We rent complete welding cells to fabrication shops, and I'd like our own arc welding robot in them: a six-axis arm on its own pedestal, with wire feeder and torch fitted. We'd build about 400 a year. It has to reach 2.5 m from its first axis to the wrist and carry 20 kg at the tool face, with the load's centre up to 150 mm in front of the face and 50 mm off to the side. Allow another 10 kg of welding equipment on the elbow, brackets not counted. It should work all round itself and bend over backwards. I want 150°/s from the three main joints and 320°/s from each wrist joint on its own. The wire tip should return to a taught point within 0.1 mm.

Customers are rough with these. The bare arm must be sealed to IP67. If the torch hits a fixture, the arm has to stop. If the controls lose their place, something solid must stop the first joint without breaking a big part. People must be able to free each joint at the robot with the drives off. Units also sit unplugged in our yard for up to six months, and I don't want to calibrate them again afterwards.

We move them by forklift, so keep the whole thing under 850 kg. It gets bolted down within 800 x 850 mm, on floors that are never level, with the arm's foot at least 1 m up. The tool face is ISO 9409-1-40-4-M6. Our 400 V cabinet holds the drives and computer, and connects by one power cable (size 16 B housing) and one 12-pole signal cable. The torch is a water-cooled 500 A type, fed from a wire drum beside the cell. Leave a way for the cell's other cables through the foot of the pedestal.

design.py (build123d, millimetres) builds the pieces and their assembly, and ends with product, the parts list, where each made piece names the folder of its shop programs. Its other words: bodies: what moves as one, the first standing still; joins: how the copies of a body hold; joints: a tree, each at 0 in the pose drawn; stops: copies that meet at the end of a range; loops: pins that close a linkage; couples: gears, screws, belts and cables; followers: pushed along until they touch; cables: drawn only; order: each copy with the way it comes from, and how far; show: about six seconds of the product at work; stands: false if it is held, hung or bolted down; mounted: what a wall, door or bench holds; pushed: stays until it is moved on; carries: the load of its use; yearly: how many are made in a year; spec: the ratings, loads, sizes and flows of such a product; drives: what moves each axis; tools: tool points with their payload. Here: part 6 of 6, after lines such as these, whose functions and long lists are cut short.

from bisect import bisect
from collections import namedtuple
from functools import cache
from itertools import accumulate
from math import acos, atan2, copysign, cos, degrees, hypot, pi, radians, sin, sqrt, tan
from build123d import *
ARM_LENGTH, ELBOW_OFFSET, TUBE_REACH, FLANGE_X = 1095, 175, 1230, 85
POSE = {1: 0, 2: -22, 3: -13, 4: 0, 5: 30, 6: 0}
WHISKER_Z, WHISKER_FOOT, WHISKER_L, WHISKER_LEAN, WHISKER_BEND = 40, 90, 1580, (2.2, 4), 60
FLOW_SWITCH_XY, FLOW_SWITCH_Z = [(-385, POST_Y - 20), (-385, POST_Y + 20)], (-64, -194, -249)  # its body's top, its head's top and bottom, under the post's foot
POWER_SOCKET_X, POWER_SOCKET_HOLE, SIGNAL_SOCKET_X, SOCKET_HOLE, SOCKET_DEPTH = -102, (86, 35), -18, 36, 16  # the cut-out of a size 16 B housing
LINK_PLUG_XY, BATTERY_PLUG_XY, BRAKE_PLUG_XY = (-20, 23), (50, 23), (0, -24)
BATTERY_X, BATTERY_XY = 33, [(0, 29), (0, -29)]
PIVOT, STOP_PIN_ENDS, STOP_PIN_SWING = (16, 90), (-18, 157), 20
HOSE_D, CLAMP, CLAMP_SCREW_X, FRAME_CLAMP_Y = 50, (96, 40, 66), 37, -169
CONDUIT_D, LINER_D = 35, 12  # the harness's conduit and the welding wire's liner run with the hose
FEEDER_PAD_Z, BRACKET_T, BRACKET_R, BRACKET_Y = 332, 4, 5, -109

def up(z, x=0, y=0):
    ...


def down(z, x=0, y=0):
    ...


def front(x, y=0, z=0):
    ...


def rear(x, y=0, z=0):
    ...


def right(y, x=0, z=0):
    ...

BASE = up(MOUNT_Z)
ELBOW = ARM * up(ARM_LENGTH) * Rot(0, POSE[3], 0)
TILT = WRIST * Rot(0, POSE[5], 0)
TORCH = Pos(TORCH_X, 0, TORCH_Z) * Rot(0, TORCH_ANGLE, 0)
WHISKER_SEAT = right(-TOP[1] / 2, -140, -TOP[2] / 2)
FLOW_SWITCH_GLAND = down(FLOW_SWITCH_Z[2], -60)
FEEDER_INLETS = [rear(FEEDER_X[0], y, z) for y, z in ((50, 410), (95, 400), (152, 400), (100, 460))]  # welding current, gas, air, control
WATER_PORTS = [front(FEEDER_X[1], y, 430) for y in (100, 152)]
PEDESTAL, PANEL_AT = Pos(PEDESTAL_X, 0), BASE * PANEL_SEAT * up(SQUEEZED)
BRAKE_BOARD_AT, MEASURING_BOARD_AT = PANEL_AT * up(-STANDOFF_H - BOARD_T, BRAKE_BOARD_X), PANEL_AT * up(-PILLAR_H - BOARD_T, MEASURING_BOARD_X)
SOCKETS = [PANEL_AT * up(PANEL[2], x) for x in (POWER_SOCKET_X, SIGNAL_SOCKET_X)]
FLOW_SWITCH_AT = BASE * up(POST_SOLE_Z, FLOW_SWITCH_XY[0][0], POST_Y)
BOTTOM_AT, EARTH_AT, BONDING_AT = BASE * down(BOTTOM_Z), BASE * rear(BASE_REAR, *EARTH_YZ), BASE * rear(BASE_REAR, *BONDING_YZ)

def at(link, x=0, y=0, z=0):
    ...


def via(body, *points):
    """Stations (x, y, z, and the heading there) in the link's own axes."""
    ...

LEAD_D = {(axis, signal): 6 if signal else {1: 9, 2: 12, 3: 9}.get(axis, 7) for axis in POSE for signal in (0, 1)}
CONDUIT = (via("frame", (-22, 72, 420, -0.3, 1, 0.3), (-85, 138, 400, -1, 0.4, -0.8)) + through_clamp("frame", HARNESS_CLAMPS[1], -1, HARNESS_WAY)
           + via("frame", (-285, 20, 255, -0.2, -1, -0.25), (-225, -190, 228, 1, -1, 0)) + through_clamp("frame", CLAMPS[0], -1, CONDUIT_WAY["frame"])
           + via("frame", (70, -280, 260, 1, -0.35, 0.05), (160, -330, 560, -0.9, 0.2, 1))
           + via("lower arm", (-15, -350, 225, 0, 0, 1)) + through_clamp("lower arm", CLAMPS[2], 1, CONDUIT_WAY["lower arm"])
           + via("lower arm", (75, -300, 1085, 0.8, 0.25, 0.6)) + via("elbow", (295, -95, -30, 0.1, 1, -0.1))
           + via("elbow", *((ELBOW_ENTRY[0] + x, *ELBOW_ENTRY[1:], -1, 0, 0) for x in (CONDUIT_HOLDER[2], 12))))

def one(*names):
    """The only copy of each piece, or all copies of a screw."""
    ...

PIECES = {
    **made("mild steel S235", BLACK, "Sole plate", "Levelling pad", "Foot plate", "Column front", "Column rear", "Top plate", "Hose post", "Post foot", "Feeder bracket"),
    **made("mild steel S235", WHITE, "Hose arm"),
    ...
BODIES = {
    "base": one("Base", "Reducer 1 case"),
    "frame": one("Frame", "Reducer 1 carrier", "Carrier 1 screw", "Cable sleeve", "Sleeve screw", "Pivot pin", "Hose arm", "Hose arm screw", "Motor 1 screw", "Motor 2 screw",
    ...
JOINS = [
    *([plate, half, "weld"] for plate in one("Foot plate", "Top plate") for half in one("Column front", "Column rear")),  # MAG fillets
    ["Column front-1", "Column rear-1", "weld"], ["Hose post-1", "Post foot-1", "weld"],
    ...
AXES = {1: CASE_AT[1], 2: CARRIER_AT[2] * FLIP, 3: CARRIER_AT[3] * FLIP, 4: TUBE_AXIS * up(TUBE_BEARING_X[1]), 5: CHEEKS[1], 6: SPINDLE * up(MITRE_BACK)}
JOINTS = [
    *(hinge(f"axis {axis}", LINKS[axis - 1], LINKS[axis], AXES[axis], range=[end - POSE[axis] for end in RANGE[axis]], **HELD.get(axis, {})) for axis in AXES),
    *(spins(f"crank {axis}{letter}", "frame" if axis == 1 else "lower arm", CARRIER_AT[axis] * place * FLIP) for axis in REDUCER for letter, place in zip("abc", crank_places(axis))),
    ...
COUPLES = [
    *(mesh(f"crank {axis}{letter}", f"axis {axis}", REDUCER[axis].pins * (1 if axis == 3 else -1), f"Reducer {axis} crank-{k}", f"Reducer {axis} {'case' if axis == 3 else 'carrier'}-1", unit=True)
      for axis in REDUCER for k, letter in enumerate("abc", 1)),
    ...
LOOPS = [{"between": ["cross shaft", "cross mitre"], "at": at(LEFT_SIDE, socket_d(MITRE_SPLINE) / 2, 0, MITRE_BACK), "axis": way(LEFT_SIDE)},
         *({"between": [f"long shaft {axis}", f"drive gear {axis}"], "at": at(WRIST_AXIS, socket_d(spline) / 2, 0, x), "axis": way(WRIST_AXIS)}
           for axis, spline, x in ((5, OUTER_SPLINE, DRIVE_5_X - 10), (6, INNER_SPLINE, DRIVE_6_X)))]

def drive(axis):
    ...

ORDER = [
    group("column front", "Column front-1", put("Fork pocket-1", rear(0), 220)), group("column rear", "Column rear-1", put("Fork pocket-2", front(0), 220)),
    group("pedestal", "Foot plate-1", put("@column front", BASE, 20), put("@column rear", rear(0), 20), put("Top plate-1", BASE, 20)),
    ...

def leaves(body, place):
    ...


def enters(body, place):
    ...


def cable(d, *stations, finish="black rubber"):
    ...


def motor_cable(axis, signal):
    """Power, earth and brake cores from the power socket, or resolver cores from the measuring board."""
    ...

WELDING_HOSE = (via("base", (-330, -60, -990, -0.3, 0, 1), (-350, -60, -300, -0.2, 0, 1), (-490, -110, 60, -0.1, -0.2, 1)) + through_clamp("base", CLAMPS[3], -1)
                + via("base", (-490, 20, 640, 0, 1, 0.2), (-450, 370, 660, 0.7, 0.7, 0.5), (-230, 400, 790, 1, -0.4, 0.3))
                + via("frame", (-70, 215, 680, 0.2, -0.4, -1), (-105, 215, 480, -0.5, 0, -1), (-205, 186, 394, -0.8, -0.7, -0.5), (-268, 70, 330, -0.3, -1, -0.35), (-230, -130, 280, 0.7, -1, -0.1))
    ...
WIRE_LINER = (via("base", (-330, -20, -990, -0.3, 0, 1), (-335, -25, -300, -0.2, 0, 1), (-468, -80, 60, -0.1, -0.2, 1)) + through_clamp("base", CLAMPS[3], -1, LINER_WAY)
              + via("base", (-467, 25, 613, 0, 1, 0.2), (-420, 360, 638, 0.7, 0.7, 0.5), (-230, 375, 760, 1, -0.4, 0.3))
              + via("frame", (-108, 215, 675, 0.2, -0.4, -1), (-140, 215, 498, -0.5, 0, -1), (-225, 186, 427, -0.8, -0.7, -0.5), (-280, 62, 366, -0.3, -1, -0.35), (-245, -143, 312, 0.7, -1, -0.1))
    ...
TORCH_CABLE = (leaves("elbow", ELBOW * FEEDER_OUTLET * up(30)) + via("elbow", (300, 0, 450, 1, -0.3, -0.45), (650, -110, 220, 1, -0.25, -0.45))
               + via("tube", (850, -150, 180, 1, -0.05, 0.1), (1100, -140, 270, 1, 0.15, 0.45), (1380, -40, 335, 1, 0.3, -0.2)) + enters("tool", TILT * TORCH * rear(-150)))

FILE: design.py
# Supply, all from the controller cabinet through the two sockets:
#   drive link, 560 V DC chopped to 3 x 400 V: motors 1 and 3 at 7 and 6 A (1.5 mm2 cores), motor 2 at 20 A (4 mm2), motors 4, 5, 6 at 2 A (0.75 mm2), 2.2 times that at peak;
#     power socket, with 40 A poles for motor 2, 16 A poles for the others, and a module of its own for the 24 V lines
#   earth: power socket to the lug inside the base, and a core to each motor's case; the M8 screw outside takes the cell's bonding strap
#   24 V 5 A brake rail: power socket, brake board with a fuse and a clamp for each brake, then a core pair in each motor's power cable; the cabinet's brake contactor feeds all six;
#     a button on the board frees one, from a second line that is live only while the cabinet's key switch stands on brake release
#   24 V 0.3 A logic rail and RS-422: signal socket, fused measuring board, which excites and reads the six resolvers; the 7.2 V battery keeps its turn counters
# On an emergency stop the drives halt the arm and hold it until the brakes have closed, then their contactors open; the torch's collision contact lies in that chain.
# The whisker switch doesn't: it tells a 24 V input of the controller that the arm has swung out of its working zone.
# The flow switch takes 24 V from the controller by a lead of its own, and answers to an input that puts the arc out when the cooling water stops.
# Welding: 500 A, gas, air, water out and back, 42 V 4 A for the feeder and 24 V for the valves come from the power source in the hose, and the wire from the cell's drum in its liner.
CABLES = [
    *(motor_cable(*lead) for lead in LEAD_D),
    cable(4, leaves("base", SOCKETS[0] * down(-SOCKET_DEPTH, -39)), via("base", (-345, 175, 90, 0, 0, -1), (-345, 130, 60, 0, -1, 0), (-345, 10, 60, 0, -1, 0), (-325, -10, 60, 1, 0, 0),
                                                                        (-305, 10, 60, 0, 1, 0), (-308, 150, 60, 0, 1, 0), (-326, 179, 90, 0, 0, 1)),
          enters("base", BONDING_AT * up(14, 8)), finish="#9ab41e plastic"),  # the earth lead has a service loop of its own
    cable(7, leaves("base", SOCKETS[0] * down(-SOCKET_DEPTH, 20, 7)), via("base", (-328, 45, 128, 0, -1, 0), (-326, -55, 128, 0, -1, 0), (-325, -104, 112, 0, 0, -1)),
          enters("base", BRAKE_BOARD_AT * down(0, *BRAKE_PLUG_XY))),
    cable(5, leaves("base", SOCKETS[1] * down(-SOCKET_DEPTH)), via("base", (-316, -21, 112, 1, 0, 0), (-292, 20, 118, 0, 1, 0.2), (-292, 55, 130, 0, 1, 0.3)),
          enters("base", MEASURING_BOARD_AT * down(0, *LINK_PLUG_XY)), finish="grey plastic"),
    *(cable(2, leaves("base", PANEL_AT * down(-40, BATTERY_X + side)), via("base", (-295 + side, -12, 128, 0, 1, 0.4)),
            enters("base", MEASURING_BOARD_AT * down(0, *BATTERY_PLUG_XY) * Pos(side, 0)), finish=finish) for side, finish in ((-1.25, "red plastic"), (1.25, "black plastic"))),
    cable(CONDUIT_D, CONDUIT),
    cable(HOSE_D, WELDING_HOSE),
    cable(LINER_D, WIRE_LINER, finish="black plastic"),
    cable(HOSE_D - 8, TORCH_CABLE),
    cable(10, leaves("tool", TILT * up(45, 210)), enters("tool", TILT * TORCH * down(-21, -140))),
    *(cable(d, leaves("elbow", ELBOW * rear(-232, y, FEEDER_PAD_Z - 55)), via("elbow", (-350, (y + inlet.position.Y) / 2, 340, 0, -0.4, 1)), enters("elbow", ELBOW * inlet * up(20)), finish=finish)
      for inlet, d, y, finish in zip(FEEDER_INLETS, (16, 8, 8, 10), (148, 165, 194, 180), ("#d9531e plastic", "black rubber", "black rubber", "grey plastic"))),
    *(cable(10, leaves("elbow", ELBOW * front(-112, y, FEEDER_PAD_Z - 14)), via("elbow", (60, y, FEEDER_PAD_Z - 14, 1, 0, 0), (125, y - 25, 375, 0, -0.3, 1)), enters("elbow", ELBOW * port * up(20)), finish=finish)
      for port, y, finish in zip(WATER_PORTS, (150, 185), ("blue plastic", "red plastic"))),
    *(cable(12, leaves("base", FLOW_SWITCH_AT * up(FLOW_SWITCH_Z[0], -70 - 30 * k, 15)), via("base", (-475 - 30 * k, -152, -45, -0.2, 0.5, 1), (-508 - 8 * k, -150 + 18 * k, 200, 0.3, 0.1, 1)), finish=finish)
      for k, finish in enumerate(("red plastic", "blue plastic"))),
    cable(6, leaves("base", FLOW_SWITCH_AT * FLOW_SWITCH_GLAND * up(18)), via("base", (-375, -125, -600, 0.3, 0.4, -1), (-330, -98, -990, 0.3, 0, -1))),
    cable(6, leaves("base", BASE * WHISKER_SEAT * right(-88, 0, WHISKER_Z)), via("base", (-235, -275, -300, -0.5, 0.2, -1), (-330, -90, -990, 0.3, 0, -1)))]

SHOW = [({1: -25, 2: 35, 3: 20, 4: 70, 5: -65, 6: -120}, 1.5), ({1: -14, 2: 62, 3: 42, 4: -20, 5: -62, 6: 20}, 1.2), ({1: 14, 2: 62, 3: 42, 4: 20, 5: -62, 6: -20}, 2),
        ({1: 30, 2: 25, 3: 10, 4: -60, 5: 60, 6: 150}, 1.3), (dict.fromkeys(POSE, 0), 1)]

product = {
    "name": "Six-axis arc welding robot, 20 kg, 2.5 m",
    "yearly": 400,
    "pieces": PIECES, "bodies": BODIES, "joins": JOINS, "joints": JOINTS, "couples": COUPLES, "loops": LOOPS,
    "stops": [{"joint": "stop pin", "at": side * STOP_PIN_SWING, "between": ["Stop pin-1", "Frame-1"]} for side in (-1, 1)],
    "followers": [{"joint": "stop pin", "between": ["Stop pin-1", "Base-1"], "pushed": True},
                  {"joint": "whisker", "between": one("Whisker rod", "Frame", "Hose arm", "Reducer 2 case", "Motor 2 stator", "Motor 2 cap", "Lower arm", "Elbow housing"), "toward": -1}],
    "drives": [drive(axis) for axis in AXES],
    "tools": [{"on": "Tool flange-1", "at": at(TILT, FLANGE_X), "payload_kg": 20}],
    "cables": CABLES, "order": ORDER,
    "show": [{"move": {f"axis {axis}": angle for axis, angle in move.items()}, "seconds": seconds} for move, seconds in SHOW],
    "stands": False, "mounted": ["Sole plate-1"],
    "carries": [{"on": ["Tool flange-1"], "newtons": 200}, {"on": ["Elbow housing-1"], "newtons": 100}],
    "spec": {"grams": 450000 + 325000 + 18000, "ip": 67}}  # grams: the bare arm, and estimates for the pedestal and the welding equipment; ip: the bare arm
